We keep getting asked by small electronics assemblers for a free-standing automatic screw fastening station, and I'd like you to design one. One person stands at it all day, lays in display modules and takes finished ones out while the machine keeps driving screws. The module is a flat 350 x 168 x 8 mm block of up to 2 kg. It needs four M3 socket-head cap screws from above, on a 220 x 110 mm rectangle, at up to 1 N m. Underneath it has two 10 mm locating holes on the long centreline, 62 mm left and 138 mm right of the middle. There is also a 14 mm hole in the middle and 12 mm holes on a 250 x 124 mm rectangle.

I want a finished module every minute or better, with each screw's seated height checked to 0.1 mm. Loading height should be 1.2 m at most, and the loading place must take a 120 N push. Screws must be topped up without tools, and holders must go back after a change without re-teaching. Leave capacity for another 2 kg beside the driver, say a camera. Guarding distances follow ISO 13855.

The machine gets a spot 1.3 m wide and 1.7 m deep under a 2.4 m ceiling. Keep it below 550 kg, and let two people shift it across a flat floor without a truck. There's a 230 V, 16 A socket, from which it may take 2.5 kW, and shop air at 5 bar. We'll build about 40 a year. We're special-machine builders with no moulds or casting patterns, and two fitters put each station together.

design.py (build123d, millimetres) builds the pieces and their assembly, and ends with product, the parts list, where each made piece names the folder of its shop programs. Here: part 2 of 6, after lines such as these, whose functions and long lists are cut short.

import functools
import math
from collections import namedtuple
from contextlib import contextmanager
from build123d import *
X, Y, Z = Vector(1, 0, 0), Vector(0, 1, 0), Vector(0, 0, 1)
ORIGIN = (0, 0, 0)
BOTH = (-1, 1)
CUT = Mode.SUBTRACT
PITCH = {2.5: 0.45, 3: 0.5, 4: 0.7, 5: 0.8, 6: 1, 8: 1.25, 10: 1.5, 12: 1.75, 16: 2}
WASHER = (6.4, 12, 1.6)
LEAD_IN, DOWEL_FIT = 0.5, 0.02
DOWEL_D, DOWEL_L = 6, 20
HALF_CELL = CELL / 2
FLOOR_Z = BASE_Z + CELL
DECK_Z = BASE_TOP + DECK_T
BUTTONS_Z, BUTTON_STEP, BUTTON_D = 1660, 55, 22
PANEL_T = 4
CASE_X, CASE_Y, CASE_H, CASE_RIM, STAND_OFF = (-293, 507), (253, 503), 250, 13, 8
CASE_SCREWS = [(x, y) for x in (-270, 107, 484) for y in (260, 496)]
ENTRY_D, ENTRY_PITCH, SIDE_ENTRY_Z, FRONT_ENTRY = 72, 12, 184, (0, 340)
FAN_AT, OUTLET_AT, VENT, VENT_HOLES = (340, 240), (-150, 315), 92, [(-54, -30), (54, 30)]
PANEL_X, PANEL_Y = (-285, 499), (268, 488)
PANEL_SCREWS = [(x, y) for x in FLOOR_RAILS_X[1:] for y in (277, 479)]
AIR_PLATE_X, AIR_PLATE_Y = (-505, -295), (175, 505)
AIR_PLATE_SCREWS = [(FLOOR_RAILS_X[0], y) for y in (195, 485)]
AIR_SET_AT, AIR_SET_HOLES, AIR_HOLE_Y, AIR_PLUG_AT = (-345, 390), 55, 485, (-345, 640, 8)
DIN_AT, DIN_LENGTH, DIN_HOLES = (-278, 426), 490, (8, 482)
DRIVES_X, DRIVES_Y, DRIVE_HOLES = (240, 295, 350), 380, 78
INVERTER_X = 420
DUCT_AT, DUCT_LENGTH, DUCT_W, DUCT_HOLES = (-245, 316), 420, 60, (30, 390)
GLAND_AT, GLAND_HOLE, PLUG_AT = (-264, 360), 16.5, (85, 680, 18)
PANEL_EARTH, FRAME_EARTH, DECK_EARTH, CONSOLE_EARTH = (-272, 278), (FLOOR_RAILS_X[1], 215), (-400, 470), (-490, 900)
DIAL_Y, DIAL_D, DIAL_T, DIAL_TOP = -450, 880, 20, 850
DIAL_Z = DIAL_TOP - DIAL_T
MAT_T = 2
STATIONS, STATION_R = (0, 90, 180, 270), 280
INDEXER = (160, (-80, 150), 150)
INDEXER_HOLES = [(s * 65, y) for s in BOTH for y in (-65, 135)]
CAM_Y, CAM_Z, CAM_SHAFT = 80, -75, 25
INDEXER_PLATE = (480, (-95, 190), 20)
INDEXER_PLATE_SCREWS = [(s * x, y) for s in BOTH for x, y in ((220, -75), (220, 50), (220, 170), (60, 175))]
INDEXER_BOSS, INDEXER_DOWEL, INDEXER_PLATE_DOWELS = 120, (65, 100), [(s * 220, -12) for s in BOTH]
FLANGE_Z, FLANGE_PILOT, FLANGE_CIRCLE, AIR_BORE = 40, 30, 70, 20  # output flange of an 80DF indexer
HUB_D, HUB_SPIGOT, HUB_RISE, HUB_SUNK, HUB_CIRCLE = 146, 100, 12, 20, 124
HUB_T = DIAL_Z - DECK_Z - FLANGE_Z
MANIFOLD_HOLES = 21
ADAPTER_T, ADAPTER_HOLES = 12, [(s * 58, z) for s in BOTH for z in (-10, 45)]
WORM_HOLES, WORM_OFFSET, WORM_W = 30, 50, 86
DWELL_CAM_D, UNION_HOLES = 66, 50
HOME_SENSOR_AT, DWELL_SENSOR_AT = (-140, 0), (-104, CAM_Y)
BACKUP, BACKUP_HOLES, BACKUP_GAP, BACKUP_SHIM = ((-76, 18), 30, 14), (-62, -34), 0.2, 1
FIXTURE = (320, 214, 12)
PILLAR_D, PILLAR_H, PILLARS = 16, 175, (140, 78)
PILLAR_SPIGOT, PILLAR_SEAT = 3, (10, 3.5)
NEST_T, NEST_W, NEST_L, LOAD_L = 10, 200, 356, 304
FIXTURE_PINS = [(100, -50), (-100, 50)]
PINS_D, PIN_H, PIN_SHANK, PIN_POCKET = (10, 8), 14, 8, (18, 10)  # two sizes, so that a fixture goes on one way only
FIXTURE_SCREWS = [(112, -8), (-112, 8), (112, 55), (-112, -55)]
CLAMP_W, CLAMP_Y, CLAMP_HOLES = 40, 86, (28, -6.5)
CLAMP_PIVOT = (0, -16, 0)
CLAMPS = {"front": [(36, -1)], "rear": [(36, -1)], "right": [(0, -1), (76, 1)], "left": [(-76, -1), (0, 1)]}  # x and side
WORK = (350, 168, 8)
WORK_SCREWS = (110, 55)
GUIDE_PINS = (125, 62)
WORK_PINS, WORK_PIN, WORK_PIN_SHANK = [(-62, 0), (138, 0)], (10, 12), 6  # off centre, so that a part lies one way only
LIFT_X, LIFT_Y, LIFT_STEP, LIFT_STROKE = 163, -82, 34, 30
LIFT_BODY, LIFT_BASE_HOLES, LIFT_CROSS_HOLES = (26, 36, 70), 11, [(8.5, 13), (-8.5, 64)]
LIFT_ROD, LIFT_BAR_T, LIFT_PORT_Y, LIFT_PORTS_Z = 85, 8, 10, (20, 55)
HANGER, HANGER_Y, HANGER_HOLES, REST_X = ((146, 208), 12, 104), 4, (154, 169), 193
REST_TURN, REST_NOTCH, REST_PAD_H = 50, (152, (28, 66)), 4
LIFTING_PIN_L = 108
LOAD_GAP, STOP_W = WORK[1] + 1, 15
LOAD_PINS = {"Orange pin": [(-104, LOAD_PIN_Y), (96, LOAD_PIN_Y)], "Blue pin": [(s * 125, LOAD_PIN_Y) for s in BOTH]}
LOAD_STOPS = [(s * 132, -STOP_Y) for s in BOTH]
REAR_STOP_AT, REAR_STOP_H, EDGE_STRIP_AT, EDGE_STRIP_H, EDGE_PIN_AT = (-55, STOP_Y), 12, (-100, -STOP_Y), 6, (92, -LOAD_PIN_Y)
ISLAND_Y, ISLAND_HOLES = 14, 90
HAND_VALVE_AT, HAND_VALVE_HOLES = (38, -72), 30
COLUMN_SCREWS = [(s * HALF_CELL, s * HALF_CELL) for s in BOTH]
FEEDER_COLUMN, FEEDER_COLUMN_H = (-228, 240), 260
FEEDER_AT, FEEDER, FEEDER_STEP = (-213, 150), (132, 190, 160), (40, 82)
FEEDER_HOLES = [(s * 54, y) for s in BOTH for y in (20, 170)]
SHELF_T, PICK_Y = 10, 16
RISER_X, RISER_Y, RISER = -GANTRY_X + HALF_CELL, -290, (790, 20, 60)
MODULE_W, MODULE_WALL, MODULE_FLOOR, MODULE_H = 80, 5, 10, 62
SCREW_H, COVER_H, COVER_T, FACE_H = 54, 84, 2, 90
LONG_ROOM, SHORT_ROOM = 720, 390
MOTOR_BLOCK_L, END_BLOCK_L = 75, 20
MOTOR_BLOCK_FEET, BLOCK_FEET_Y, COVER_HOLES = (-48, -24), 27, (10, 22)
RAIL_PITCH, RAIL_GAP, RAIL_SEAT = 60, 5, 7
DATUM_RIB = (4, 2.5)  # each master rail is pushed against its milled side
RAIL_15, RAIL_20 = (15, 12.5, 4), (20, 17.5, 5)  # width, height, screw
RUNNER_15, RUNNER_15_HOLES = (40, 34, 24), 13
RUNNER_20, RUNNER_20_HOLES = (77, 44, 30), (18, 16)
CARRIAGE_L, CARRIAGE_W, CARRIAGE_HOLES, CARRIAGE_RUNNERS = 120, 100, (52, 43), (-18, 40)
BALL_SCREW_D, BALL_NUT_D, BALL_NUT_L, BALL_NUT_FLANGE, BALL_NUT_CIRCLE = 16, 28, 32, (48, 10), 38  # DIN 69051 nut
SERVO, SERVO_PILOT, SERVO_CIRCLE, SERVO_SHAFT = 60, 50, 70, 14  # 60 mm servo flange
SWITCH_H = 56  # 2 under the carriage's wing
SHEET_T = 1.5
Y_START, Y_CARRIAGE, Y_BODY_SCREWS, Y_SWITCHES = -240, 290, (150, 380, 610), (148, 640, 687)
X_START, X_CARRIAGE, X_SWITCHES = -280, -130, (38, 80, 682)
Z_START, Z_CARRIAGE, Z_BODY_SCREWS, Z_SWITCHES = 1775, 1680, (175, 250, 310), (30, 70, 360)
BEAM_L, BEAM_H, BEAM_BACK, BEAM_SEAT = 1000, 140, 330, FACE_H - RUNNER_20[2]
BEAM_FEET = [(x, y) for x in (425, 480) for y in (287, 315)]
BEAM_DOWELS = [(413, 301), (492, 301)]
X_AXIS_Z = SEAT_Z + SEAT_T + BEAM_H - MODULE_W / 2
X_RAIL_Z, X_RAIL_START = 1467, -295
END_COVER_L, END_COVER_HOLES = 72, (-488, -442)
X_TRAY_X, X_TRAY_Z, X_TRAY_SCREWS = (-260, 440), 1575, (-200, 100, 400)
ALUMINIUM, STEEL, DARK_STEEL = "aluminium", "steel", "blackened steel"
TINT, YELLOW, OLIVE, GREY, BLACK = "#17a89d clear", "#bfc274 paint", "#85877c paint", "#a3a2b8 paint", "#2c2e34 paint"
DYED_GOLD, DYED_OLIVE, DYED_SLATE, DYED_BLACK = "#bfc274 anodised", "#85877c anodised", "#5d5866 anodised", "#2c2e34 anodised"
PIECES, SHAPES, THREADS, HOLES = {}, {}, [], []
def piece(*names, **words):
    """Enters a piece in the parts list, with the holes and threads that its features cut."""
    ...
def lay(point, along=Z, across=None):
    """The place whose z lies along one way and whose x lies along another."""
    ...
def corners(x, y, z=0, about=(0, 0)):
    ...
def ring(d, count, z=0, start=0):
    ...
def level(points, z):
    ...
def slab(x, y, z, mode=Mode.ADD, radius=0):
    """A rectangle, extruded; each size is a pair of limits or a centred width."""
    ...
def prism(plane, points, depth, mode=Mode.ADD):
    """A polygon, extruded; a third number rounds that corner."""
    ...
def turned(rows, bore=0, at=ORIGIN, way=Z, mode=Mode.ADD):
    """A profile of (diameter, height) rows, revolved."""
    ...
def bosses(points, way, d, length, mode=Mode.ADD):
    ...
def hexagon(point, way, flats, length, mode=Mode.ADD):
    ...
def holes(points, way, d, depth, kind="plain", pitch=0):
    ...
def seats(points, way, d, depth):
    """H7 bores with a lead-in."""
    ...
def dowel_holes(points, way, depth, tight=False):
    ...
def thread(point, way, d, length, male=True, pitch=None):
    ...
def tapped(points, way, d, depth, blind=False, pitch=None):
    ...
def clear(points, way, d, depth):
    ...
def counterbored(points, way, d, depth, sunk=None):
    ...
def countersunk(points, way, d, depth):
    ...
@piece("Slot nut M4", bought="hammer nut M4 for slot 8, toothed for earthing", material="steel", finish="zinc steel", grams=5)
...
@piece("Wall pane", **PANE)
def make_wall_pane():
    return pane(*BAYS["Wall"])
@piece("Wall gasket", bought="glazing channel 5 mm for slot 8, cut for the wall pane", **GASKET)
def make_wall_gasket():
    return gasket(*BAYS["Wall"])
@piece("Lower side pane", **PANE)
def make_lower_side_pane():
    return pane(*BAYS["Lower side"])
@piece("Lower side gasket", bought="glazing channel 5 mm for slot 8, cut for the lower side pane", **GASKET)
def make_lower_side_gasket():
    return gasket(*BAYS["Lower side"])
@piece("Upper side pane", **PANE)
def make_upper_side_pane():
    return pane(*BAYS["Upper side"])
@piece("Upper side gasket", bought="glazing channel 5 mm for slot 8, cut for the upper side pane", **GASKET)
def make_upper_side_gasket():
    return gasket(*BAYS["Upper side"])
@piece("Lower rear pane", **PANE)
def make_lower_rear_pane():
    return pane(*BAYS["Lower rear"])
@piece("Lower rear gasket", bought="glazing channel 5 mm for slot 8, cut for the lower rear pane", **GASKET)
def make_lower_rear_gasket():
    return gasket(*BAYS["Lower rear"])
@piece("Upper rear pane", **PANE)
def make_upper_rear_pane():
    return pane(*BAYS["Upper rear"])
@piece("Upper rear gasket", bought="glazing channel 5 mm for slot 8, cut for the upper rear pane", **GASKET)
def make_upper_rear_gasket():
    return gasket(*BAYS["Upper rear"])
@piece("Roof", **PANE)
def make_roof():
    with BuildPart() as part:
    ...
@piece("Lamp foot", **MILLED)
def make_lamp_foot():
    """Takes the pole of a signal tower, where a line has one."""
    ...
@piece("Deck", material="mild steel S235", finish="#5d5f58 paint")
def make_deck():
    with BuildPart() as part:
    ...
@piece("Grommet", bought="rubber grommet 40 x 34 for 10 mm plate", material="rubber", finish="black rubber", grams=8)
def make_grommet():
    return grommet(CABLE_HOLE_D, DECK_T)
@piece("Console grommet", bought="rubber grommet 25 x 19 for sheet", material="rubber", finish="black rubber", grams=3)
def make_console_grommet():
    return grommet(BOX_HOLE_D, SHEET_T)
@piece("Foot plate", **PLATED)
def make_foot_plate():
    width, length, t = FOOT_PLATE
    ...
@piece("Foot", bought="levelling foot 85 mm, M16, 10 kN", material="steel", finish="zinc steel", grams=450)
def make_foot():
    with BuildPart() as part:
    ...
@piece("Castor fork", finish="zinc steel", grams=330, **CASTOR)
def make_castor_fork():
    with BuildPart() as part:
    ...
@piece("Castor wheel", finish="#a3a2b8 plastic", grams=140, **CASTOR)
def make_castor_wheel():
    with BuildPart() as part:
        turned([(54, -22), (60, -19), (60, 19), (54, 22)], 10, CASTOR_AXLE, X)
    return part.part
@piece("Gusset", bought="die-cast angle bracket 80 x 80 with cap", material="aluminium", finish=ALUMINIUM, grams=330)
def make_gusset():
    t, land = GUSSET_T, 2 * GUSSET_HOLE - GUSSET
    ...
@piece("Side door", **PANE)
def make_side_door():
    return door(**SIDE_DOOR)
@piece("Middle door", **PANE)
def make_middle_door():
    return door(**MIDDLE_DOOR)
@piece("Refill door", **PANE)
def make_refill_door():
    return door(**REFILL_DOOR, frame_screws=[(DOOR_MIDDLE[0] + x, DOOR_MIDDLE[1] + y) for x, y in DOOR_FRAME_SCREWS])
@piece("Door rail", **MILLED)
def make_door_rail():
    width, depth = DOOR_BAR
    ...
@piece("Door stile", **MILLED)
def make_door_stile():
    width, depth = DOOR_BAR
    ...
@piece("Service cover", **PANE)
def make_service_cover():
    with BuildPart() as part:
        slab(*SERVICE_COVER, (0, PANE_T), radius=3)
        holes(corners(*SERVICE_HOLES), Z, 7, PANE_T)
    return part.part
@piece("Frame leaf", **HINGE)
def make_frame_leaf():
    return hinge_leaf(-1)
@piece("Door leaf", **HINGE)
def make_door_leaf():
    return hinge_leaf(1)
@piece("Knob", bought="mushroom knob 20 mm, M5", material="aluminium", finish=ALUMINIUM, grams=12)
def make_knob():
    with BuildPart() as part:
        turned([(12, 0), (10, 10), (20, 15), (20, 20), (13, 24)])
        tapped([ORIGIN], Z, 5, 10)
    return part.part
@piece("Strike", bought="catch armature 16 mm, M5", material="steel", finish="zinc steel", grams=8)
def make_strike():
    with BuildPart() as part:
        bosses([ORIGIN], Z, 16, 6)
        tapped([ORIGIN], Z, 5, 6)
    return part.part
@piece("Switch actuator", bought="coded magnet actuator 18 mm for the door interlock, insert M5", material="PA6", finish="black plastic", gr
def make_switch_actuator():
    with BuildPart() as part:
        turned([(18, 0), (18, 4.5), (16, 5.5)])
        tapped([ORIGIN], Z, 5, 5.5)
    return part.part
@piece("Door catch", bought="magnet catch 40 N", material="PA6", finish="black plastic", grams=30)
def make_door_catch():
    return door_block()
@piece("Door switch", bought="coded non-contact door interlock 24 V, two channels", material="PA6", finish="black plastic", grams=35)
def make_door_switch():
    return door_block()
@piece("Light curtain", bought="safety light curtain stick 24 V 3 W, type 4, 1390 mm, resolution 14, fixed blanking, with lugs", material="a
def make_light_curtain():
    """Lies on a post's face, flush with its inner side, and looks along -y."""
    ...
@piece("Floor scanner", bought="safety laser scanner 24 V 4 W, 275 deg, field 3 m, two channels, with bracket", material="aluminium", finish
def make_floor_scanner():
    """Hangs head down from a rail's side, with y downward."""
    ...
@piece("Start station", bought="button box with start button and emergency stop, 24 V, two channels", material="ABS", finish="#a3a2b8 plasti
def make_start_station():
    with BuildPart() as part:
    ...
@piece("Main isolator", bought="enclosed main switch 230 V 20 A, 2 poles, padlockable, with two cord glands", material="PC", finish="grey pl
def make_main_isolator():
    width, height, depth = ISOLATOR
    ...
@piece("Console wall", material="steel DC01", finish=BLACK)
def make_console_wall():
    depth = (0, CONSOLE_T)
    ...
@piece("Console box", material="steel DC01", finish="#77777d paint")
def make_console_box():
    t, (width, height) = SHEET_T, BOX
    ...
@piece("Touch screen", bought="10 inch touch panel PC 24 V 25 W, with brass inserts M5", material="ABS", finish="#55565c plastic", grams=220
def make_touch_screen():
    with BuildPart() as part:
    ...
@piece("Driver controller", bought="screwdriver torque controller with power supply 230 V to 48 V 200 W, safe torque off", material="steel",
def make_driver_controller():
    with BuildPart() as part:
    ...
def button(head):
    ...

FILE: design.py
@piece("Stop button", bought="emergency stop button 22 mm, 2 NC, 24 V 3 A", material="PA6", finish="red plastic", grams=60)
def make_stop_button():
    return button([(30, 14), (40, 16), (40, 24), (28, 30)])


@piece("Push button", bought="push button 22 mm, 1 NO, 24 V 3 A", material="PA6", finish="green plastic", grams=35)
def make_push_button():
    return button([(30, 8), (23, 8), (23, 11)])


@piece("Alarm lamp", bought="signal lamp with buzzer 22 mm, 24 V 0.5 W", material="PA6", finish="orange plastic", grams=30)
def make_alarm_lamp():
    return button([(30, 6), (28, 6), (28, 12), (22, 15)])


@piece("Button nut", bought="ring nut M22 x 1", material="PA6", finish="black plastic", grams=3)
def make_button_nut():
    with BuildPart() as part:
        hexagon(ORIGIN, Z, 27, 6)
        tapped([ORIGIN], Z, BUTTON_D, 6, pitch=1)
    return part.part


# ---------------------------------------------------------------- controls and air

DRIVE_FEET = [(x, DRIVES_Y + s * DRIVE_HOLES) for x in (*DRIVES_X, INVERTER_X) for s in BOTH]


ENCLOSURE = dict(bought="steel enclosure 800 x 250 x 250, IP54, with screwed lid, cut to order", material="steel", finish="dark grey paint")
SIDE_ENTRY = lay((CASE_X[0] + SHEET_T, DUCT_AT[1], SIDE_ENTRY_Z), -X)


def on_case_front(at, sunk=0):
    return lay((at[0], CASE_Y[0] + sunk, at[1]), -Y)


def entry(k):
    """Where the k-th cable passes an entry plate, from its middle."""
    return ENTRY_PITCH * (k % 4 - 1.5), ENTRY_PITCH * (k // 4 - 1.5)


@piece("Enclosure", grams=8900, **ENCLOSURE)
def make_enclosure():
    (left, right), (front, back), t, top = CASE_X, CASE_Y, SHEET_T, FLOOR_Z + CASE_H
    with BuildPart() as part:
        slab(CASE_X, CASE_Y, (FLOOR_Z, top), radius=3)
        slab((left + t, right - t), (front + t, back - t), (FLOOR_Z + t, top - 5), CUT, t)
        slab((left + t, right - t), (front + CASE_RIM, back - CASE_RIM), (top - 5, top), CUT)
        bosses(level(PANEL_SCREWS, FLOOR_Z), Z, 16, STAND_OFF)
        clear(level(PANEL_SCREWS, FLOOR_Z), Z, 6, STAND_OFF)
        tapped(level(CASE_SCREWS, top), -Z, 4, 5)
        holes([(*GLAND_AT, FLOOR_Z)], Z, GLAND_HOLE, t)
        holes([SIDE_ENTRY.position], -X, ENTRY_D, t)
        holes([on_case_front(FRONT_ENTRY).position], Y, ENTRY_D, t)
        for x, z in (FAN_AT, OUTLET_AT):
            slab((x - VENT / 2, x + VENT / 2), (front, front + t), (z - VENT / 2, z + VENT / 2), CUT)
            clear([(x + u, front, z + v) for u, v in VENT_HOLES], Y, 5, t)
    return part.part


@piece("Enclosure lid", grams=2350, **ENCLOSURE)
def make_enclosure_lid():
    with BuildPart() as part:
        slab(CASE_X, CASE_Y, (0, SHEET_T), radius=3)
        clear(level(CASE_SCREWS, 0), Z, 4, SHEET_T)
    return part.part


@piece("Entry plate", bought="snap-in cable entry grommet 72 mm, 16 membrane ways that grip cables to 9 mm", material="rubber", finish="grey rubber", grams=35)
def make_entry_plate():
    with BuildPart() as part:
        turned([(ENTRY_D, -2), (ENTRY_D + 3, 0), (ENTRY_D, 0), (ENTRY_D, SHEET_T), (ENTRY_D + 5, SHEET_T), (ENTRY_D + 5, SHEET_T + 4)])
        holes(level(map(entry, range(16)), -2), Z, 9.5, SHEET_T + 6)
    return part.part


def vent(depth):
    """A louvred cover with its filter mat; the housing reaches that far into the enclosure."""
    with BuildPart() as part:
        slab(124, 108, (0, 3), radius=4)
        slab(VENT - 1, VENT - 1, (-depth, 10), radius=2)
        holes([(0, 0, 6)], -Z, VENT - 8, depth + 6)
        with Locations((0, 0, 8)), GridLocations(0, 10, 1, 8):
            Box(VENT - 14, 4, 4, mode=CUT)
        clear(level(VENT_HOLES, 0), Z, 5, 3)
    return part.part


@piece("Filter fan", bought="filter fan 24 V 4 W, 55 m3/h, cut-out 92", material="ABS", finish="dark grey plastic", grams=240)
def make_filter_fan():
    return vent(28)


@piece("Outlet filter", bought="outlet filter, cut-out 92", material="ABS", finish="dark grey plastic", grams=80)
def make_outlet_filter():
    return vent(8)


@piece("Electrical panel", **PLATED)
def make_electrical_panel():
    with BuildPart() as part:
        slab(PANEL_X, PANEL_Y, (0, PANEL_T), radius=4)
        clear(level(PANEL_SCREWS, 0), Z, 6, PANEL_T)
        holes([(*GLAND_AT, 0)], Z, 26, PANEL_T)
        feet = [(DIN_AT[0] + x, DIN_AT[1]) for x in DIN_HOLES] + [(DUCT_AT[0] + x, DUCT_AT[1]) for x in DUCT_HOLES]
        tapped(level(feet + DRIVE_FEET + [PANEL_EARTH], PANEL_T), -Z, 4, PANEL_T)
    return part.part


@piece("Air plate", **PLATED)
def make_air_plate():
    with BuildPart() as part:
        slab(AIR_PLATE_X, AIR_PLATE_Y, (0, PANEL_T), radius=4)
        clear(level(AIR_PLATE_SCREWS, 0), Z, 6, PANEL_T)
        holes([(AIR_SET_AT[0], AIR_HOLE_Y, 0)], Z, GLAND_HOLE, PANEL_T)
        tapped([(AIR_SET_AT[0], AIR_SET_AT[1] + s * AIR_SET_HOLES, PANEL_T) for s in BOTH], -Z, 4, PANEL_T)
    return part.part


@piece("Air set", bought="filter regulator G1/4 with 24 V dump valve and pressure switch, on a stand", material="aluminium", finish="grey paint", grams=900)
def make_air_set():
    with BuildPart() as part:
        slab(50, 2 * AIR_SET_HOLES + 16, (0, 3))
        slab((-25, -22), 80, (0, 130))
        slab((-22, 20), 84, (95, 135), radius=4)
        turned([(20, 15), (36, 30), (36, 95), (30, 135), (30, 170)], at=(0, 20, 0))
        slab(28, (-38, -8), (135, 175), radius=3)
        bosses([(20, 20, 115)], X, 38, 14)
        bosses([(0, -48, 115)], Y, 16, 96)
        clear([(0, s * AIR_SET_HOLES, 0) for s in BOTH], Z, 4, 3)
    return part.part


@piece("Mounting rail", bought="top-hat rail 35 x 7.5, EN 60715", material="steel", finish="zinc steel", grams=140)
def make_mounting_rail():
    half = [(13.5, 0), (13.5, 6.5), (17.5, 6.5), (17.5, 7.5), (12.5, 7.5), (12.5, 1)]
    with BuildPart() as part:
        prism(Plane.YZ, half + [(-y, z) for y, z in half[::-1]], (0, DIN_LENGTH))
        clear([(x, 0, 0) for x in DIN_HOLES], Z, 4, 1)
    return part.part


def rail_device(width, length, height, poles):
    """A housing that clips on the 35 mm rail, with a row of terminals on each shoulder."""
    shoulder = height - 18
    with BuildPart() as part:
        slab((0, width), length, (4, shoulder))
        slab((0, width), length - 36, (shoulder, height))
        slab((0, width), 35, (6.5, 7.5), CUT)
        slab((0, width), 33.6, (4, 6.5), CUT)
        holes([(width * (k + 0.5) / poles, s * (length / 2 - 9), shoulder) for k in range(poles) for s in BOTH], -Z, 4, 2)
    return part.part


# Width, length, height and poles
DEVICES = {"Breaker": (36, 84, 76, 2), "Contactor": (45, 78, 90, 3), "Safety relay": (45, 100, 112, 8), "Power supply": (60, 124, 116, 3),
           "Fuse module": (36, 90, 98, 6), "PLC": (120, 100, 82, 9), "Terminal strip": (56, 60, 48, 8)}


@piece("Breaker", bought="circuit breaker 230 V C16, 2 poles, rail clip", material="PA6", finish="light grey plastic", grams=230)
def make_breaker():
    return rail_device(*DEVICES["Breaker"])


@piece("Contactor", bought="contactor 230 V 18 A, coil 24 V, rail clip", material="PA6", finish="dark grey plastic", grams=350)
def make_contactor():
    return rail_device(*DEVICES["Contactor"])


@piece("Safety relay", bought="configurable safety relay 24 V, ten two-channel inputs, six outputs with delay, rail clip", material="PA6", finish="yellow plastic", grams=190)
def make_safety_relay():
    return rail_device(*DEVICES["Safety relay"])


@piece("Power supply", bought="power supply 230 V to 24 V 10 A, rail clip", material="aluminium", finish="grey paint", grams=900)
def make_power_supply():
    return rail_device(*DEVICES["Power supply"])


@piece("Fuse module", bought="electronic fuse 24 V, eight channels set from 0.5 to 4 A, rail clip", material="PA6", finish="grey plastic", grams=160)
def make_fuse_module():
    return rail_device(*DEVICES["Fuse module"])


@piece("PLC", bought="motion PLC 24 V 12 W with fieldbus, rail clip", material="ABS", finish="dark grey plastic", grams=500)
def make_plc():
    return rail_device(*DEVICES["PLC"])


@piece("Terminal strip", bought="distribution terminals 24 A: L and N in, five ways of L (fuse 6 A), N and earth out, earth terminal, rail clip", material="PA6", finish="grey plastic", grams=110)
def make_terminal_strip():
    return rail_device(*DEVICES["Terminal strip"])


def amplifier(width, height):
    with BuildPart() as part:
        slab(width, 2 * DRIVE_HOLES + 14, (0, 3))
        slab(width, 2 * DRIVE_HOLES - 16, (3, height))
        for z in range(15, height - 20, 14):
            slab((width / 2 - 8, width / 2), 2 * DRIVE_HOLES, (z, z + 8), CUT)
        for y in (-45, 0, 45):
            slab(16, (y - 15, y + 15), (height, height + 10))
        clear([(0, s * DRIVE_HOLES, 0) for s in BOTH], Z, 4, 3)
    return part.part


@piece("Servo drive", bought="servo amplifier 230 V 400 W, 8.5 A peak, safe stop 1 and safe torque off, limit inputs", material="ABS", finish="dark grey plastic", grams=900)
def make_servo_drive():
    return amplifier(42, 135)


@piece("Inverter", bought="inverter 230 V 0.4 kW, 2.5 A, safe torque off, with brake output", material="ABS", finish="dark grey plastic", grams=1000)
def make_inverter():
    return amplifier(68, 135)


@piece("Wire duct", bought="slotted wiring duct 60 x 60", material="PVC", finish="grey plastic", grams=240)
def make_wire_duct():
    with BuildPart() as part:
        slab((0, DUCT_LENGTH), DUCT_W, (0, DUCT_W))
        slab((0, DUCT_LENGTH), DUCT_W - 4, (3, DUCT_W), CUT)
        with Locations(*[(x, 0, DUCT_W / 2 + 6) for x in range(20, DUCT_LENGTH, 20)]):
            Box(8, DUCT_W, DUCT_W - 12, mode=CUT)
        clear([(x, 0, 0) for x in DUCT_HOLES], Z, 4, 3)
    return part.part


@piece("Earth lock washer", bought="serrated contact washer M4 x 14, NF E 25-511 L", material="steel", finish="zinc steel", grams=1)
def make_earth_lock_washer():
    return sleeve(4.1, 14.2, 1)


@piece("Earth lug", bought="earth ring lug M4 for two wires of 2.5 mm2", material="copper", finish="nickel", grams=2)
def make_earth_lug():
    with BuildPart() as part:
        slab((-5, 10), 9, (0, 1), radius=4)
        bosses([(8, 0, 3)], X, 6.4, 8)
        holes([(16, 0, 3)], -X, 4, 6)
        holes([ORIGIN], Z, 4.3, 1)
    return part.part


@piece("Mains plug", bought="mains plug 230 V 16 A with earth, on its cord", material="PVC", finish="black plastic", grams=60)
def make_mains_plug():
    with BuildPart() as part:
        turned([(12, 0), (16, 22), (36, 36), (36, 58)])
        bosses([(s * 9.5, 0, 58) for s in BOTH], Z, 4.8, 19)  # CEE 7/7
    return part.part


@piece("Air plug", bought="air coupling plug 7.2 on its 10 mm hose", material="brass", finish="nickel", grams=30)
def make_air_plug():
    with BuildPart() as part:
        turned([(16, 0), (16, 22), (12, 22), (12, 30), (9.5, 31), (9.5, 34), (12, 35), (10, 38), (10, 42)], 7.2)
    return part.part


@piece("Gland", bought="GLAND M16")
def make_gland():
    with BuildPart() as part:
        turned([(16, -8), (16, 0), (15.2, 3.5), (15.2, 5.5), (21.2, 5.5), (21.2, 19), (15.2, 25)])
        hexagon(ORIGIN, Z, 19, 3.5)
        holes([(0, 0, -8)], Z, 10, 33)
    return part.part


@piece("Gland nut", bought="gland locknut M16 x 1.5", material="PA6", finish="grey plastic", grams=2)
def make_gland_nut():
    with BuildPart() as part:
        hexagon(ORIGIN, Z, 22, 5)
        tapped([ORIGIN], Z, 16, 5, pitch=1.5)
    return part.part


# ---------------------------------------------------------------- indexer

CAM_BOX = "cam indexer gearbox 80DF, 4 stops, 270 deg, hollow flange, 100 N m"
GEAR_MOTOR = "brake motor 230 V 0.4 kW with worm gearbox 50:1 and slip clutch"
WORM_X = INDEXER[0] / 2 + ADAPTER_T
WORM_END = WORM_X + WORM_W
WORM_AXIS = (WORM_X + WORM_W / 2, CAM_Y, CAM_Z - WORM_OFFSET)
CAM_AXIS = (0, CAM_Y, CAM_Z)


def beside_cam(x, pattern):
    return [(x, CAM_Y + p[0], CAM_Z + p[1]) for p in pattern]


@piece("Indexer housing", bought=CAM_BOX, material="cast iron", finish=GREY, grams=21000)
def make_indexer_housing():
    width, (front, back), height = INDEXER
    with BuildPart() as part:
        slab(width, (front, back), (-height, 0), radius=5)
        slab(width - 28, (front + 14, back - 14), (-height + 24, -22), CUT, 10)
        slab(80, (75, back - 8), (-4, 0), CUT, 12)
        turned([(INDEXER_BOSS - 0.04, 0), (INDEXER_BOSS - 0.04, 27), (INDEXER_BOSS - 2, 28)])
        turned([(51, -height), (51, -146), (80, -146), (80, 18), (110, 18), (110, 28)], mode=CUT)
        for s in BOTH:
            bosses(beside_cam(s * 58, [ORIGIN]), X * s, 64, 10)
        holes(beside_cam(-width / 2, [ORIGIN]), X, 47, width)
        tapped(level(INDEXER_HOLES, 0), -Z, 10, 18)
        seats([(*INDEXER_DOWEL, 0)], -Z, DOWEL_D - DOWEL_FIT / 2, DOWEL_L / 2)  # cast iron takes a lighter press
        tapped(beside_cam(width / 2, ADAPTER_HOLES), -X, 8, 13.5)
        tapped([(s * UNION_HOLES, 0, -height) for s in BOTH], Z, 5, 12)
        hexagon((-40, back, -40), Y, 19, 2)
    return part.part


@piece("Turret", bought=CAM_BOX, material="steel", finish=STEEL, grams=5200)
def make_turret():
    with BuildPart() as part:
        pilot = FLANGE_PILOT - 0.04
        turned([(50, -150), (50, -126), (58, -126), (58, -91), (76, -91), (76, -59), (58, -59), (58, -2), (50, -2), (50, 18.5), (90, 18.5), (90, FLANGE_Z), (pilot, FLANGE_Z), (pilot, FLANGE_Z + 7), (pilot - 2, FLANGE_Z + 8)], AIR_BORE)
        for p in ring(2, 8):
            bosses([Vector(p) * 34 + Z * CAM_Z], Vector(p), 22, 20)
        tapped(ring(FLANGE_CIRCLE, 6, FLANGE_Z), -Z, 8, 17)
        thread((0, 0, -150), Z, AIR_BORE, 14, False, 1.5)
    return part.part


@piece("Globoidal cam", bought=CAM_BOX, material="steel", finish=STEEL, grams=2400)
def make_globoidal_cam():
    with BuildPart() as part:
        d = CAM_SHAFT
        turned([(d - 2, -120), (d, -119), (d, -58), (32, -58), (32, -38), (76, -38), (76, 38), (32, 38), (32, 58), (d, 58), (d, 82), (31, 82), (31, WORM_X), (d, WORM_X), (d, WORM_END + 1)], at=CAM_AXIS, way=X)
        with Locations(lay(CAM_AXIS, X, Z)):
            Torus(CAM_Y, 55.6, mode=CUT)
        slab((WORM_X + 15, WORM_END - 15), (CAM_Y - 4, CAM_Y + 4), (CAM_Z, CAM_Z + 15.5))  # key 8 x 7, DIN 6885
        tapped(beside_cam(WORM_END + 1, [ORIGIN]), -X, 8, 20)
    return part.part


@piece("Turret bearing", bought=CAM_BOX, material="steel", finish=STEEL, grams=370)
def make_turret_bearing():
    return sleeve(50.06, 80, 20)  # taper roller bearing 32010


@piece("Cam bearing", bought=CAM_BOX, material="steel", finish=STEEL, grams=110)
def make_cam_bearing():
    return sleeve(CAM_SHAFT + 0.06, 47, 15)  # taper roller bearing 32005


@piece("Turret seal", bought=CAM_BOX, material="rubber NBR", finish="black rubber", grams=40)
def make_turret_seal():
    return sleeve(90, 110, 9)


@piece("Cam seal", bought=CAM_BOX, material="rubber NBR", finish="black rubber", grams=12)
def make_cam_seal():
    return sleeve(CAM_SHAFT, 47, 7)


@piece("Gear case", bought=GEAR_MOTOR, material="aluminium", finish="dark grey paint", grams=2200)
def make_gear_case():
    with BuildPart() as part:
        prism(Plane.YZ, [(CAM_Y + s * 50, CAM_Z + z, 14) for s, z in ((-1, -80), (1, -80), (1, 54), (-1, 54))], (WORM_X, WORM_END))
        turned([(52, 45), (52, 72), (120, 72), (120, 80)], at=WORM_AXIS, way=Y)
        turned([(40.1, WORM_X), (40.1, WORM_X + 20), (84, WORM_X + 20), (84, WORM_END - 20), (40.1, WORM_END - 20), (40.1, WORM_END)], at=CAM_AXIS, way=X, mode=CUT)
        turned([(15.1, -44), (15.1, -30), (28, -30), (28, 80)], at=WORM_AXIS, way=Y, mode=CUT)
        tapped(beside_cam(WORM_X, corners(WORM_HOLES, WORM_HOLES)), X, 8, 15)
    return part.part


@piece("Worm wheel", bought=GEAR_MOTOR, material="bronze", finish="brass", grams=1100)
def make_worm_wheel():
    with BuildPart() as part:
        turned([(40, WORM_X), (40, WORM_X + 30), (75, WORM_X + 30), (75, WORM_END - 30), (40, WORM_END - 30), (40, WORM_END + 2)], CAM_SHAFT + 0.04, CAM_AXIS, X)
        slab((WORM_X, WORM_END + 2), (CAM_Y - 4.02, CAM_Y + 4.02), (CAM_Z, CAM_Z + 15.8), CUT)
    return part.part


@piece("Dial stator", bought=GEAR_MOTOR, material="aluminium", finish="dark grey paint", grams=5200)
def make_dial_stator():
    with BuildPart() as part:
        turned([(120, 80), (120, 92), (110, 92), (110, 222), (124, 222), (124, 230)], at=WORM_AXIS, way=Y)
        with Locations(lay(Vector(WORM_AXIS) + Y * 157, Y)), PolarLocations(58, 20):
            Box(10, 3, 120)
        with Locations(Vector(WORM_AXIS) + (72, 150, 0)):
            Box(44, 76, 76)
        turned([(15.1, 80), (15.1, 100), (61, 100), (61, 215), (15.1, 215), (15.1, 230)], at=WORM_AXIS, way=Y, mode=CUT)
    return part.part


@piece("Dial rotor", bought=GEAR_MOTOR, material="steel", finish=STEEL, grams=2400)
def make_dial_rotor():
    with BuildPart() as part:
        turned([(15, -42), (15, -25), (24, -25), (24, 25), (15, 25), (15, 115), (60, 115), (60, 200), (15, 200), (15, 240), (80, 240), (80, 246), (15, 246), (15, 265)], at=WORM_AXIS, way=Y)
    return part.part


@piece("Dial brake", bought=GEAR_MOTOR, material="steel", finish=BLACK, grams=1500)
def make_dial_brake():
    with BuildPart() as part:
        turned([(126, 230), (126, 275), (108, 290)], at=WORM_AXIS, way=Y)
        turned([(17, 230), (17, 239.7), (84, 239.7), (84, 246.3), (17, 246.3), (17, 270)], at=WORM_AXIS, way=Y, mode=CUT)
    return part.part


@piece("End washer", bought="shaft end washer 8.4 x 34 x 3", material="steel", finish="zinc steel", grams=20)
def make_end_washer():
    return sleeve(8.4, 34, 3)


@piece("Gearbox adapter", **MILLED)
def make_gearbox_adapter():
    with BuildPart() as part:
        slab(140, 116, (0, ADAPTER_T), radius=6)
        holes([ORIGIN], Z, 44, ADAPTER_T)
        clear(level(ADAPTER_HOLES, 0), Z, 8, ADAPTER_T)
        countersunk(corners(WORM_HOLES, WORM_HOLES), Z, 8, ADAPTER_T)
    return part.part


@piece("Dwell cam", material="steel C45", finish=DARK_STEEL)
def make_dwell_cam():
    with BuildPart() as part:
        turned([(DWELL_CAM_D, -6), (DWELL_CAM_D, 6)])
        slab(DWELL_CAM_D, (-DWELL_CAM_D, -23), 12, CUT)  # the switch sees this flat through 90 degrees
        seats([(0, 0, 6)], -Z, CAM_SHAFT, 12)
        tapped([(0, -23, 0)], Y, 5, 11)
    return part.part


@piece("Proximity switch", bought="inductive switch M12 x 1, 24 V, PNP", material="brass", finish="nickel", grams=30)
def make_proximity_switch():
    with BuildPart() as part:
        turned([(10.5, 0), (10.5, 1), (12, 1), (12, 66), (9, 66), (9, 70)])
        thread((0, 0, 1), Z, 12, 65, pitch=1)
    return part.part


ROTARY_UNION = "rotary union G1/4 with slip ring, 6 ways 24 V 2 A"


@piece("Union stator", bought=ROTARY_UNION, material="aluminium", finish=BLACK, grams=220)
def make_union_stator():
    with BuildPart() as part:
        turned([(56, -34), (56, 0)])
        slab(2 * UNION_HOLES + 14, 18, (-3, 0), radius=5)
        turned([(30.1, -28), (30.1, -1), (52, -1), (52, 0)], mode=CUT)
        clear([(s * UNION_HOLES, 0, 0) for s in BOTH], -Z, 5, 3)
    return part.part


@piece("Union rotor", bought=ROTARY_UNION, material="steel", finish=STEEL, grams=120)
def make_union_rotor():
    with BuildPart() as part:
        turned([(30, -27.9), (30, 0), (AIR_BORE, 0), (AIR_BORE, 12)])
        thread(ORIGIN, Z, AIR_BORE, 12, pitch=1.5)
    return part.part


@piece("Indexer plate", **MILLED)
def make_indexer_plate():
    width, length, t = INDEXER_PLATE
    with BuildPart() as part:
        slab(width, length, (0, t), radius=10)
        seats([(0, 0, t)], -Z, INDEXER_BOSS, t)
        dowel_holes(level([INDEXER_DOWEL, *INDEXER_PLATE_DOWELS], t), -Z, t)
        counterbored(level(INDEXER_HOLES, t), -Z, 10, t, 5)
        counterbored(level(INDEXER_PLATE_SCREWS, t), -Z, 8, t, 9)
        tapped(level([HOME_SENSOR_AT, DWELL_SENSOR_AT], t), -Z, 12, t, pitch=1)
    return part.part


HUB_DOWEL = ring(HUB_CIRCLE, 1, 0, 30)


@piece("Hub", material="steel C45", finish=DARK_STEEL)
def make_hub():
    top, spigot = HUB_T + HUB_RISE, HUB_SPIGOT - 0.05
    with BuildPart() as part:
        turned([(HUB_D - 2, 0), (HUB_D, 1), (HUB_D, HUB_T - 1), (HUB_D - 2, HUB_T), (spigot, HUB_T), (spigot, top - 1), (spigot - 2, top)])
        holes([ORIGIN], Z, AIR_BORE, top)
        seats([ORIGIN], Z, FLANGE_PILOT, 10)
        counterbored(ring(FLANGE_CIRCLE, 6, top), -Z, 8, top, HUB_SUNK)
        tapped(ring(HUB_CIRCLE, 6, HUB_T), -Z, 8, 18, True)
        tapped([(0, s * MANIFOLD_HOLES, top) for s in BOTH], -Z, 5, 12, True)
        seats(level(HUB_DOWEL, HUB_T), -Z, 8 - DOWEL_FIT, HUB_T)
    return part.part


def station(turn):
    return Rot(0, 0, turn) * Pos(0, -STATION_R)


def at_stations(points, z):
    return [(station(turn) * Pos(*p, z)).position for turn in STATIONS for p in points]


@piece("Dial", **MILLED)
def make_dial():
    with BuildPart() as part:
        turned([(DIAL_D, 0), (DIAL_D, DIAL_T)])
        seats([ORIGIN], Z, HUB_SPIGOT, DIAL_T)
        counterbored(ring(HUB_CIRCLE, 6, DIAL_T), -Z, 8, DIAL_T, 9)
        seats(HUB_DOWEL, Z, 8 + DOWEL_FIT, DIAL_T)
        tapped(at_stations(FIXTURE_SCREWS, DIAL_T) + [(*HOME_SENSOR_AT, DIAL_T)], -Z, 8, DIAL_T)
        seats(at_stations(FIXTURE_PINS, DIAL_T), -Z, PIN_SHANK, DIAL_T)
        holes(at_stations(FIXTURE_PINS, 0), Z, *PIN_POCKET)  # the nuts pass over the backup blocks
    return part.part


@piece("Antistatic mat", material="rubber NBR", finish="#3c6a4a rubber")
def make_antistatic_mat():
    with BuildPart() as part:
        with BuildSketch():
            Circle(DIAL_D / 2 - 3)
            Circle(HUB_D / 2, mode=CUT)
            with Locations(*[station(turn) for turn in STATIONS]):
                RectangleRounded(FIXTURE[0] + 2, FIXTURE[1] + 2, 6, mode=CUT)
        extrude(amount=MAT_T)
    return part.part


@piece("Backup block", material="alloy steel 42CrMo4", finish="nickel")
def make_backup_block():
    ((heel, half), width, foot), height = BACKUP, DIAL_Z - DECK_Z - BACKUP_GAP - BACKUP_SHIM
    with BuildPart() as part:
        prism(Plane.XZ, [(heel, 0), (half, 0), (half, height), (-half, height), (-half, foot, 7), (heel, foot)], width)
        clear([(x, 0, 0) for x in BACKUP_HOLES], Z, 8, foot)
    return part.part


@piece("Backup shim", bought="laminated shim, peeled in layers of 0.05 to set the gap", material="steel", finish=STEEL, grams=21)
def make_backup_shim():
    with BuildPart() as part:
        slab(*BACKUP[:2], (0, BACKUP_SHIM))
        clear([(x, 0, 0) for x in BACKUP_HOLES], Z, 8, BACKUP_SHIM)
    return part.part


@piece("Hub dowel", bought="ISO2338 8x40")
def make_hub_dowel():
    with BuildPart() as part:
        turned([(6.8, 0), (8, 0.6), (8, 39.4), (6.8, 40)])
    return part.part


def relieve(d, z):
    """Leaves a pin two narrow lands, at +y and -y."""
    for s in BOTH:
        prism(Plane.XY, [(s * d / 10, -d / 2), (s * d, -d / 2), (s * d, d / 2), (s * d / 10, d / 2), (s * d * 0.4, 0)][::s], z, CUT)


def locating_pin(size, relieved):
    """Its collar stands on z = 0."""
    d, height, shank, end = size - 0.03, PIN_H, PIN_SHANK - 0.02, 0.5 - DIAL_T
    with BuildPart() as part:
        turned([(5, end), (6, end + 0.5), (6, -9), (shank, -9), (shank, 0), (13, 0), (13, 0.8), (d, 0.8), (d, height - 2), (d - 2, height)])
        thread((0, 0, -9), -Z, 6, -9 - end)
        hexagon((0, 0, height), -Z, 3, 3, CUT)
        if relieved:
            relieve(size, (1, height))
    return part.part


@piece("Round pin", bought="hardened locating pin 10 x 14 with collar, shank 8 g6, threaded end M6", material="steel", finish=STEEL, grams=12)
def make_round_pin():
    return locating_pin(PINS_D[0], False)


@piece("Diamond pin", bought="hardened diamond locating pin 8 x 14 with collar, shank 8 g6, threaded end M6", material="steel", finish=STEEL, grams=10)
def make_diamond_pin():
    return locating_pin(PINS_D[1], True)


@piece("Air manifold", bought="round air and signal distributor, 4 outlets of 6 mm, two plugged", material="aluminium", finish=ALUMINIUM, grams=210)
def make_air_manifold():
    with BuildPart() as part:
        turned([(56, 0), (56, 38), (24, 40), (24, 52)])
        for way in (X, Y):
            bosses([way * -40 + Z * 28], way, 13, 80)
        counterbored([(0, s * MANIFOLD_HOLES, 40) for s in BOTH], -Z, 5, 40, 25)
    return part.part


# ---------------------------------------------------------------- fixtures

STAINLESS = dict(material="stainless steel 303", finish="stainless steel")


@piece("Fixture base", **MILLED)
def make_fixture_base():
    length, width, t = FIXTURE
    with BuildPart() as part:
        slab(length, width, (0, t))
        chamfer(part.edges().filter_by(Axis.Z), 6)
        countersunk(corners(*PILLARS), Z, 6, t)
        seats(corners(*PILLARS, t), -Z, *PILLAR_SEAT)
        clear(level(FIXTURE_SCREWS, t), -Z, 8, t)
        seats(level(FIXTURE_PINS, t), -Z, 14, t)
        tapped([(s * ISLAND_HOLES, ISLAND_Y, t) for s in BOTH] + [(HAND_VALVE_AT[0] + s * HAND_VALVE_HOLES, HAND_VALVE_AT[1], t) for s in BOTH], -Z, 4, t)
    return part.part


def locating_bush(bore):
    with BuildPart() as part:
        turned([(13, -11), (14.04, -10), (14.04, 0), (24, 0), (24, 3.5), (23, 4)])
        seats([(0, 0, -11)], Z, bore, 15)
    return part.part


@piece("Locating bush", material="brass C360", finish="brass")
def make_locating_bush():
    return locating_bush(PINS_D[0])


@piece("Small locating bush", material="brass C360", finish="brass")
def make_small_locating_bush():
    return locating_bush(PINS_D[1])


@piece("Pillar", **STAINLESS)
def make_pillar():
    spigot = PILLAR_SEAT[0] - 0.03
    foot = [(spigot - 1, -PILLAR_SPIGOT), (spigot, 0.5 - PILLAR_SPIGOT), (spigot, 0), (PILLAR_D - 1, 0), (PILLAR_D, 0.5)]
    with BuildPart() as part:
        turned(foot + [(d, PILLAR_H - z) for d, z in foot[::-1]])
        tapped([(0, 0, -PILLAR_SPIGOT)], Z, 6, 16, True)
        tapped([(0, 0, PILLAR_H + PILLAR_SPIGOT)], -Z, 6, 16, True)
    return part.part


def top_plate(length, title):
    slab(length, NEST_W, (0, NEST_T), radius=4)
    countersunk(corners(*PILLARS, NEST_T), -Z, 6, NEST_T)
    seats(corners(*PILLARS), Z, *PILLAR_SEAT)
    seats(level(WORK_PINS, NEST_T), -Z, WORK_PIN_SHANK, NEST_T)
    for x, side in CLAMPS[title]:
        slab((x - CLAMP_W / 2 - 1, x + CLAMP_W / 2 + 1), (side * (CLAMP_Y - 1), side * (CLAMP_Y + 30)), (0, NEST_T), CUT, 5.5)
        clear([(x + s * CLAMP_HOLES[0], side * (CLAMP_Y - CLAMP_HOLES[1]), NEST_T) for s in BOTH], -Z, 4, NEST_T)


@piece("Load plate", **MILLED)
def make_load_plate():
    with BuildPart() as part:
        top_plate(LOAD_L, "front")
        tapped(level([p for points in LOAD_PINS.values() for p in points], NEST_T), -Z, 6, NEST_T)
        tapped(level([*LOAD_STOPS, REAR_STOP_AT, EDGE_STRIP_AT], NEST_T), -Z, 5, NEST_T)
        seats([(*EDGE_PIN_AT, NEST_T)], -Z, WORK_PIN_SHANK, NEST_T)
    return part.part


def nest_plate(title):
    with BuildPart() as part:
        top_plate(NEST_L, title)
        tapped(corners(*GUIDE_PINS, NEST_T) + [(0, 0, NEST_T)], -Z, 6, NEST_T)
        holes([(s * LIFT_X, LIFT_Y + LIFT_STEP, 0) for s in BOTH], Z, 12.5, NEST_T)
        countersunk(corners(LIFT_X, LIFT_BASE_HOLES, NEST_T, (0, LIFT_Y)) + [(s * x, HANGER_Y, NEST_T) for s in BOTH for x in HANGER_HOLES], -Z, 4, NEST_T)
        for s in BOTH:
            slab((s * REST_NOTCH[0], s * NEST_L), REST_NOTCH[1], (0, NEST_T), CUT, 5.5)
    return part.part


@piece("Left nest plate", material="aluminium 6061-T6", finish=DYED_SLATE)
def make_left_nest_plate():
    return nest_plate("left")


@piece("Right nest plate", material="aluminium 6061-T6", finish=DYED_SLATE)
def make_right_nest_plate():
    return nest_plate("right")


SWING_CLAMP = dict(bought="air swing clamp cylinder 25 mm, 90 deg, with arm and reed switch", material="aluminium")


@piece("Clamp body", finish=ALUMINIUM, grams=230, **SWING_CLAMP)
def make_clamp_body():
    with BuildPart() as part:
        slab(CLAMP_W, (-32, 0), (-66, NEST_T), radius=3)
        slab(2 * CLAMP_HOLES[0] + 12, (-13, 0), (-8, 0), radius=2)
        turned([(25.1, -58), (25.1, -20), (10.1, -20), (10.1, NEST_T)], at=CLAMP_PIVOT, mode=CUT)
        tapped([(s * CLAMP_HOLES[0], CLAMP_HOLES[1], 0) for s in BOTH], -Z, 4, 8)
        slab((4, 9), (-32, -30), (-58, 2), CUT)
        slab((1, 13), (-32, -31), (-40, -8), CUT)  # window of the reed switch
        bosses([(s * 10, CLAMP_PIVOT[1], -66) for s in BOTH], -Z, 10, 14)
    return part.part


@piece("Clamp arm", finish=ALUMINIUM, grams=110, **SWING_CLAMP)
def make_clamp_arm():
    with BuildPart() as part:
        turned([(25, -54), (25, -46), (10, -46), (10, 48)], at=CLAMP_PIVOT)
        slab(12, (-33, 32), (35, 44), radius=3)
        bosses([(0, -29, 13)], Z, 6, 22)
        turned([(10, NEST_T + WORK[2]), (10, 24), (5, 24), (5, 50)], at=(0, 26, 0))
    return part.part


LIFT = dict(bought="free-mount air cylinder 16 x 30, non-rotating", material="aluminium")


@piece("Lift cylinder", finish=OLIVE, grams=130, **LIFT)
def make_lift_cylinder():
    width, depth, height = LIFT_BODY
    with BuildPart() as part:
        slab(width, depth, (0, height), radius=2)
        turned([(16.1, 22), (16.1, 28 + LIFT_STROKE), (8.1, 28 + LIFT_STROKE), (8.1, height)], mode=CUT)
        tapped([(0, s * LIFT_BASE_HOLES, 0) for s in BOTH], Z, 4, 8)
        clear([(x, -depth / 2, z) for x, z in LIFT_CROSS_HOLES], Y, 4, depth)
        for s in BOTH:
            holes([(s * width / 2, LIFT_PORT_Y, z) for z in LIFT_PORTS_Z], X * -s, 6, 3)
    return part.part


@piece("Lift piston", finish=STEEL, grams=35, **LIFT)
def make_lift_piston():
    with BuildPart() as part:
        turned([(16, 22), (16, 28), (8, 28), (8, LIFT_ROD), (6, LIFT_ROD), (6, LIFT_ROD + 2 * LIFT_BAR_T)])
        thread((0, 0, LIFT_ROD), Z, 6, 2 * LIFT_BAR_T)
    return part.part


@piece("Lift bar", **MILLED)
def make_lift_bar():
    with BuildPart() as part:
        slab(16, (-10, LIFT_STEP + 10), (0, LIFT_BAR_T), radius=3)
        holes([ORIGIN], Z, 6.2, LIFT_BAR_T)
        tapped([(0, LIFT_STEP, LIFT_BAR_T)], -Z, 6, LIFT_BAR_T)
    return part.part


@piece("Lift hanger", **MILLED)
def make_lift_hanger():
    width, t, height = HANGER
    with BuildPart() as part:
        slab(width, t, (0, height))
        tapped([(x, 0, height) for x in HANGER_HOLES], -Z, 4, 12, True)
        tapped([(REST_X + x, -t / 2, z) for x, z in LIFT_CROSS_HOLES], Y, 4, t)
    return part.part


def stud(d, length, start=0, way=-1):
    """Rows of a threaded end, from its tip to its shoulder, with chamfer and relief."""
    root, relief = d - 1.4 * PITCH[d], 2 * PITCH[d]
    thread((0, 0, start + way * relief), Z * way, d, length - relief)
    return [(width, start + way * z) for width, z in ((root, length), (d, length - 0.7 * PITCH[d]), (d, relief), (root, relief), (root, 0))]


def tommy_hole(d, z):
    """For the bar that tightens a round piece."""
    holes([(-d / 2, 0, z)], X, 3, d)


def pin(d, length, screwed=8, taper=None):
    with BuildPart() as part:
        turned([*stud(6, screwed), (d, 0), (d, length - (taper or d / 2)), (d / 2, length)])
        tommy_hole(d, length - 12)
    return part.part


@piece("Guide pin", "Orange pin", "Blue pin", **MILLED)
def make_guide_pin():
    return pin(10, 26, taper=17)  # it only leads the part in, and lets it tilt on the way out

PIECES["Orange pin"]["finish"], PIECES["Blue pin"]["finish"] = "#b8681e anodised", "#2a9db5 anodised"


@piece("Centre rod", material="alloy steel 42CrMo4", finish="brass")
def make_centre_rod():
    return pin(8, 112, 11)


@piece("Washer", bought="ISO7089 M6")
def make_washer():
    return sleeve(*WASHER)


@piece("Lifting pin", material="aluminium 6061-T6", finish="#cfd22a anodised")
def make_lifting_pin():
    return pin(12, LIFTING_PIN_L)


@piece("Rest pad", bought="rest button 12 x 4, stud M6", material="PA6", finish="white plastic", grams=1)
def make_rest_pad():
    with BuildPart() as part:
        turned([(5, -7), (6, -6.5), (6, 0), (12, 0), (12, REST_PAD_H - 1), (10, REST_PAD_H)])
        hexagon((0, 0, REST_PAD_H), -Z, 3, 2.5, CUT)
        thread(ORIGIN, -Z, 6, 7)
    return part.part


def work_pin(relieved):
    """Its land is so short that a tilted part cannot wedge on it."""
    (size, height), shank = WORK_PIN, WORK_PIN_SHANK + DOWEL_FIT
    with BuildPart() as part:
        turned([(shank - 1, -9), (shank, -8.5), (shank, 0), (size - 0.05, 0), (size - 0.05, 2), (0.8 * size, 0.6 * height), (0.4 * size, height)])
        if relieved:
            relieve(size, (0, height))
    return part.part


@piece("Round work pin", bought="hardened bullet-nose locating pin 10 x 12, press shank 6 r6", material="steel", finish=STEEL, grams=7)
def make_round_work_pin():
    return work_pin(False)


@piece("Diamond work pin", bought="hardened bullet-nose diamond pin 10 x 12, press shank 6 r6", material="steel", finish=STEEL, grams=6)
def make_diamond_work_pin():
    return work_pin(True)


@piece("Corner stop", material="acetal (POM)", finish="white plastic")
def make_corner_stop():
    with BuildPart() as part:
        slab(26, STOP_W, (0, 18), radius=2)
        counterbored([(0, 0, 18)], -Z, 5, 18, 7)
    return part.part


@piece("Edge strip", material="acetal (POM)", finish="white plastic")
def make_edge_strip():
    with BuildPart() as part:
        slab(37, STOP_W, (0, EDGE_STRIP_H), radius=2)
        countersunk([(0, 0, EDGE_STRIP_H)], -Z, 5, EDGE_STRIP_H)
    return part.part


@piece("Rear stop", **MILLED)
def make_rear_stop():
    with BuildPart() as part:
        slab(40, STOP_W, (0, REAR_STOP_H), radius=2)
        clear([ORIGIN], Z, 5, REAR_STOP_H)
    return part.part


@piece("Thumb screw", bought="thumb screw M5 x 20 with plastic knob 14 mm", material="steel", finish="#cfd22a plastic", grams=6)
def make_thumb_screw():
    with BuildPart() as part:
        turned([(4, -20), (5, -19.5), (5, 0), (9, 0), (9, 4), (14, 6), (14, 13), (10, 16)])
        thread(ORIGIN, -Z, 5, 20)
    return part.part


@piece("Valve island", bought="valve island 24 V 6 W with bus node, 6 valves 5/2 with twin outlets, 8 inputs, 2 outputs", material="aluminium", finish=ALUMINIUM, grams=650)
def make_valve_island():
    with BuildPart() as part:
        slab(2 * ISLAND_HOLES + 18, 38, (0, 44))
        for z in (22, 33):
            for s in BOTH:
                slab(2 * ISLAND_HOLES + 18, (s * 17, s * 19), (z, z + 3), CUT)
        counterbored([(s * ISLAND_HOLES, 0, 44) for s in BOTH], -Z, 4, 44, 24)
    return part.part


@piece("Hand valve", bought="solenoid valve 5/2, 24 V 1 W, with hand override and two throttles", material="aluminium", finish=ALUMINIUM, grams=110)
def make_hand_valve():
    with BuildPart() as part:
        slab(2 * HAND_VALVE_HOLES + 14, 18, (0, 22), radius=2)
        bosses([(s * 16, 0, 22) for s in BOTH], Z, 11, 16)
        bosses([(HAND_VALVE_HOLES + 7, 0, 13)], X, 8, 22)
        holes([(x, -9, 11) for x in (-18, 0, 18)], Y, 8, 4)
        clear([(s * HAND_VALVE_HOLES, 0, 0) for s in BOTH], Z, 4, 22)
    return part.part


@piece("Workpiece", bought="display module to be screwed", material="aluminium", finish="#57525f paint", grams=1200, prop=True)
def make_workpiece():
    length, width, t = WORK
    with BuildPart() as part:
        slab(length, width, (0, t), radius=5)
        holes(corners(*GUIDE_PINS), Z, 12, t)
        seats(level(WORK_PINS, 0), Z, WORK_PIN[0], t)
        holes([ORIGIN], Z, 14, t)
        tapped(corners(*WORK_SCREWS, t), -Z, 3, t)
    return part.part


# ---------------------------------------------------------------- screw presenter

@piece("Feeder shelf", material="aluminium 6061-T6", finish=OLIVE)
def make_feeder_shelf():
    with BuildPart() as part:
        slab(FEEDER[0] + 4, (-2, FEEDER[1] + 2), (0, SHELF_T), radius=3)
        countersunk([(FEEDER_COLUMN[0] - FEEDER_AT[0] + u, FEEDER_COLUMN[1] - FEEDER_AT[1] + v, SHELF_T) for u, v in COLUMN_SCREWS], -Z, 8, SHELF_T)
        clear(level(FEEDER_HOLES, 0), Z, 4, SHELF_T)
    return part.part


@piece("Screw presenter", bought="screw presenter M2 to M4, 24 V 12 W, with scoop, rail and escapement disc", material="steel", finish="#b5504a paint", grams=3000)
def make_screw_presenter():
    (width, depth, height), (ledge, low) = FEEDER, FEEDER_STEP
    with BuildPart() as part:
        prism(Plane.YZ, [(0, 0), (depth, 0), (depth, height, 3), (ledge, height, 4), (ledge, low), (0, low, 4)], width)
        slab(width - 8, (ledge + 4, depth - 4), (low - 20, height - 3), CUT)
        slab(8, (ledge, depth - 30), (low - 20, low))
        slab(8, (ledge, ledge + 4), (low, low + 6), CUT)
        slab(3.2, (PICK_Y + 24, depth - 30), (low - 10, low), CUT)
        holes([(0, PICK_Y, low)], -Z, 3.2, 10)
        bosses([(8, PICK_Y + 17, low)], Z, 6, 62)
        tapped(level(FEEDER_HOLES, 0), Z, 4, 8)
    return part.part


# ---------------------------------------------------------------- linear modules

SHEET = dict(material="aluminium 5052-H32", finish=OLIVE)
SERVO_HOLES = ring(SERVO_CIRCLE, 4, 0, 45)
NUT_HOLES = [p for p in ring(BALL_NUT_CIRCLE, 8) if abs(p[0]) > 1]


def about_screw(x, pattern=(ORIGIN,)):
    return [(x, p[0], SCREW_H + p[1]) for p in pattern]


def rail_holes(length, start=0):
    count = (length - 20) // RAIL_PITCH
    return [start + (length - count * RAIL_PITCH) / 2 + k * RAIL_PITCH for k in range(count + 1)]


def block_feet(room):
    return [(x, s * BLOCK_FEET_Y, 0) for x in (*MOTOR_BLOCK_FEET, room + END_BLOCK_L / 2) for s in BOTH]


def channel_holes(room, switches, mounts=()):
    tapped([(x, 0, 0) for x in rail_holes(room - 2 * RAIL_GAP, RAIL_GAP)], Z, 4, MODULE_FLOOR)
    countersunk(block_feet(room), Z, 6, MODULE_FLOOR)
    tapped([(x, MODULE_W / 2, SWITCH_H) for x in switches], -Y, 3, MODULE_WALL)
    if mounts:
        clear([(x, s * HALF_CELL, 0) for x in mounts for s in BOTH], Z, 6, MODULE_FLOOR)


def channel_section():
    a, b = MODULE_W / 2, MODULE_W / 2 - MODULE_WALL
    return [(a, 0), (a, MODULE_H), (b, MODULE_H), (b, MODULE_FLOOR), (-b, MODULE_FLOOR), (-b, MODULE_H), (-a, MODULE_H)]


def datum_rib(length, rail_size, y, z):
    """Limits of the rib on the -y side of a rail that lies at y on a seat at z."""
    edge = y - rail_size[0] / 2
    return length, (edge - DATUM_RIB[0], edge), (z, z + DATUM_RIB[1])


def floor_rib(room):
    return datum_rib((RAIL_GAP, room - RAIL_GAP), RAIL_15, 0, MODULE_FLOOR)


def channel(room, switches, mounts):
    with BuildPart() as part:
        prism(Plane.YZ, [*channel_section(), (-MODULE_W / 2, 0)], (-MOTOR_BLOCK_L, room + END_BLOCK_L))
        slab(*floor_rib(room))
        channel_holes(room, switches, mounts)
    return part.part


@piece("Y channel", material="aluminium 6063-T6", finish=DYED_OLIVE)
def make_y_channel():
    return channel(LONG_ROOM, Y_SWITCHES, Y_BODY_SCREWS)


@piece("Z channel", **PROFILE)
def make_z_channel():
    return channel(SHORT_ROOM, Z_SWITCHES, Z_BODY_SCREWS)


BEAM_ENDS = (-BEAM_L / 2 - X_START, BEAM_L / 2 - X_START)
BEAM_RIB = datum_rib(BEAM_ENDS, RAIL_20, X_RAIL_Z - X_AXIS_Z, BEAM_SEAT)


@piece("X beam", material="aluminium 6063-T6", finish=DYED_OLIVE)
def make_x_beam():
    length, low, t = BEAM_ENDS, MODULE_W / 2 - BEAM_H, MODULE_FLOOR
    with BuildPart() as part:
        prism(Plane.YZ, [*channel_section(), (-MODULE_W / 2, BEAM_SEAT), (low, BEAM_SEAT), (low, 0)], length)
        prism(Plane.YZ, [(low + t, 6, 2), (-MODULE_W / 2, 6, 2), (-MODULE_W / 2, BEAM_SEAT - t, 2), (low + t, BEAM_SEAT - t, 2)], length, CUT)
        slab(*floor_rib(LONG_ROOM))
        slab(*BEAM_RIB)
        channel_holes(LONG_ROOM, X_SWITCHES)
        dowel_holes([(s * x - X_START, low, BEAM_BACK - y) for x, y in BEAM_DOWELS for s in BOTH], Y, t, True)
        tapped([(x, X_RAIL_Z - X_AXIS_Z, BEAM_SEAT) for x in rail_holes(RISER[0], X_RAIL_START - X_START)], -Z, 5, t)
        tapped([(s * x - X_START, low, BEAM_BACK - y) for x, y in BEAM_FEET for s in BOTH], Y, 6, t)
        tapped([(x - X_START, X_TRAY_Z - 17 - X_AXIS_Z, 0) for x in X_TRAY_SCREWS], Z, 5, t)
        tapped([(x - X_START, MODULE_W / 2, 30) for x in END_COVER_HOLES], -Y, 4, MODULE_WALL)
    return part.part


def rail_section(size, play=0):
    a, h = size[0] / 2 + play, size[1]
    half = [(a, 0), (a, h - 7), (a - 2, h - 5.5), (a - 2, h - 4), (a, h - 2.5), (a, h + play)]
    return half + [(-y, z) for y, z in half[::-1]]


def guide_rail(size, length):
    _, height, d = size
    with BuildPart() as part:
        prism(Plane.YZ, rail_section(size), (0, length))
        counterbored([(x, 0, height) for x in rail_holes(length)], -Z, d, height, height - RAIL_SEAT)
    return part.part


def runner(rail_size, size, pattern):
    length, width, height = size
    with BuildPart() as part:
        slab(length - 16, width, (4.5, height))
        slab(length, width - 1, (4.5, height - 1))  # end caps with wipers
        prism(Plane.YZ, rail_section(rail_size, 0.03), length, CUT)
        tapped(level(pattern, height), -Z, rail_size[2], rail_size[2] + 3)
    return part.part


@piece("Long rail", bought="profile guide rail 15 x 710", material="steel", finish=STEEL, grams=930)
def make_long_rail():
    return guide_rail(RAIL_15, LONG_ROOM - 2 * RAIL_GAP)


@piece("Short rail", bought="profile guide rail 15 x 380", material="steel", finish=STEEL, grams=480)
def make_short_rail():
    return guide_rail(RAIL_15, SHORT_ROOM - 2 * RAIL_GAP)


@piece("Support rail", bought="profile guide rail 20 x 790", material="steel", finish="#0f58a8 paint", grams=1750)
def make_support_rail():
    return guide_rail(RAIL_20, RISER[0])


@piece("Runner", bought="linear ball guide block 15, short, sealed", material="steel", finish=STEEL, grams=90)
def make_runner():
    return runner(RAIL_15, RUNNER_15, [(0, s * RUNNER_15_HOLES) for s in BOTH])


@piece("Support runner", bought="linear ball guide block 20, sealed", material="steel", finish="#8a1f86 paint", grams=300)
def make_support_runner():
    return runner(RAIL_20, RUNNER_20, corners(*RUNNER_20_HOLES))


RUNNER_SCREWS = [(x, s * RUNNER_15_HOLES) for x in CARRIAGE_RUNNERS for s in BOTH]
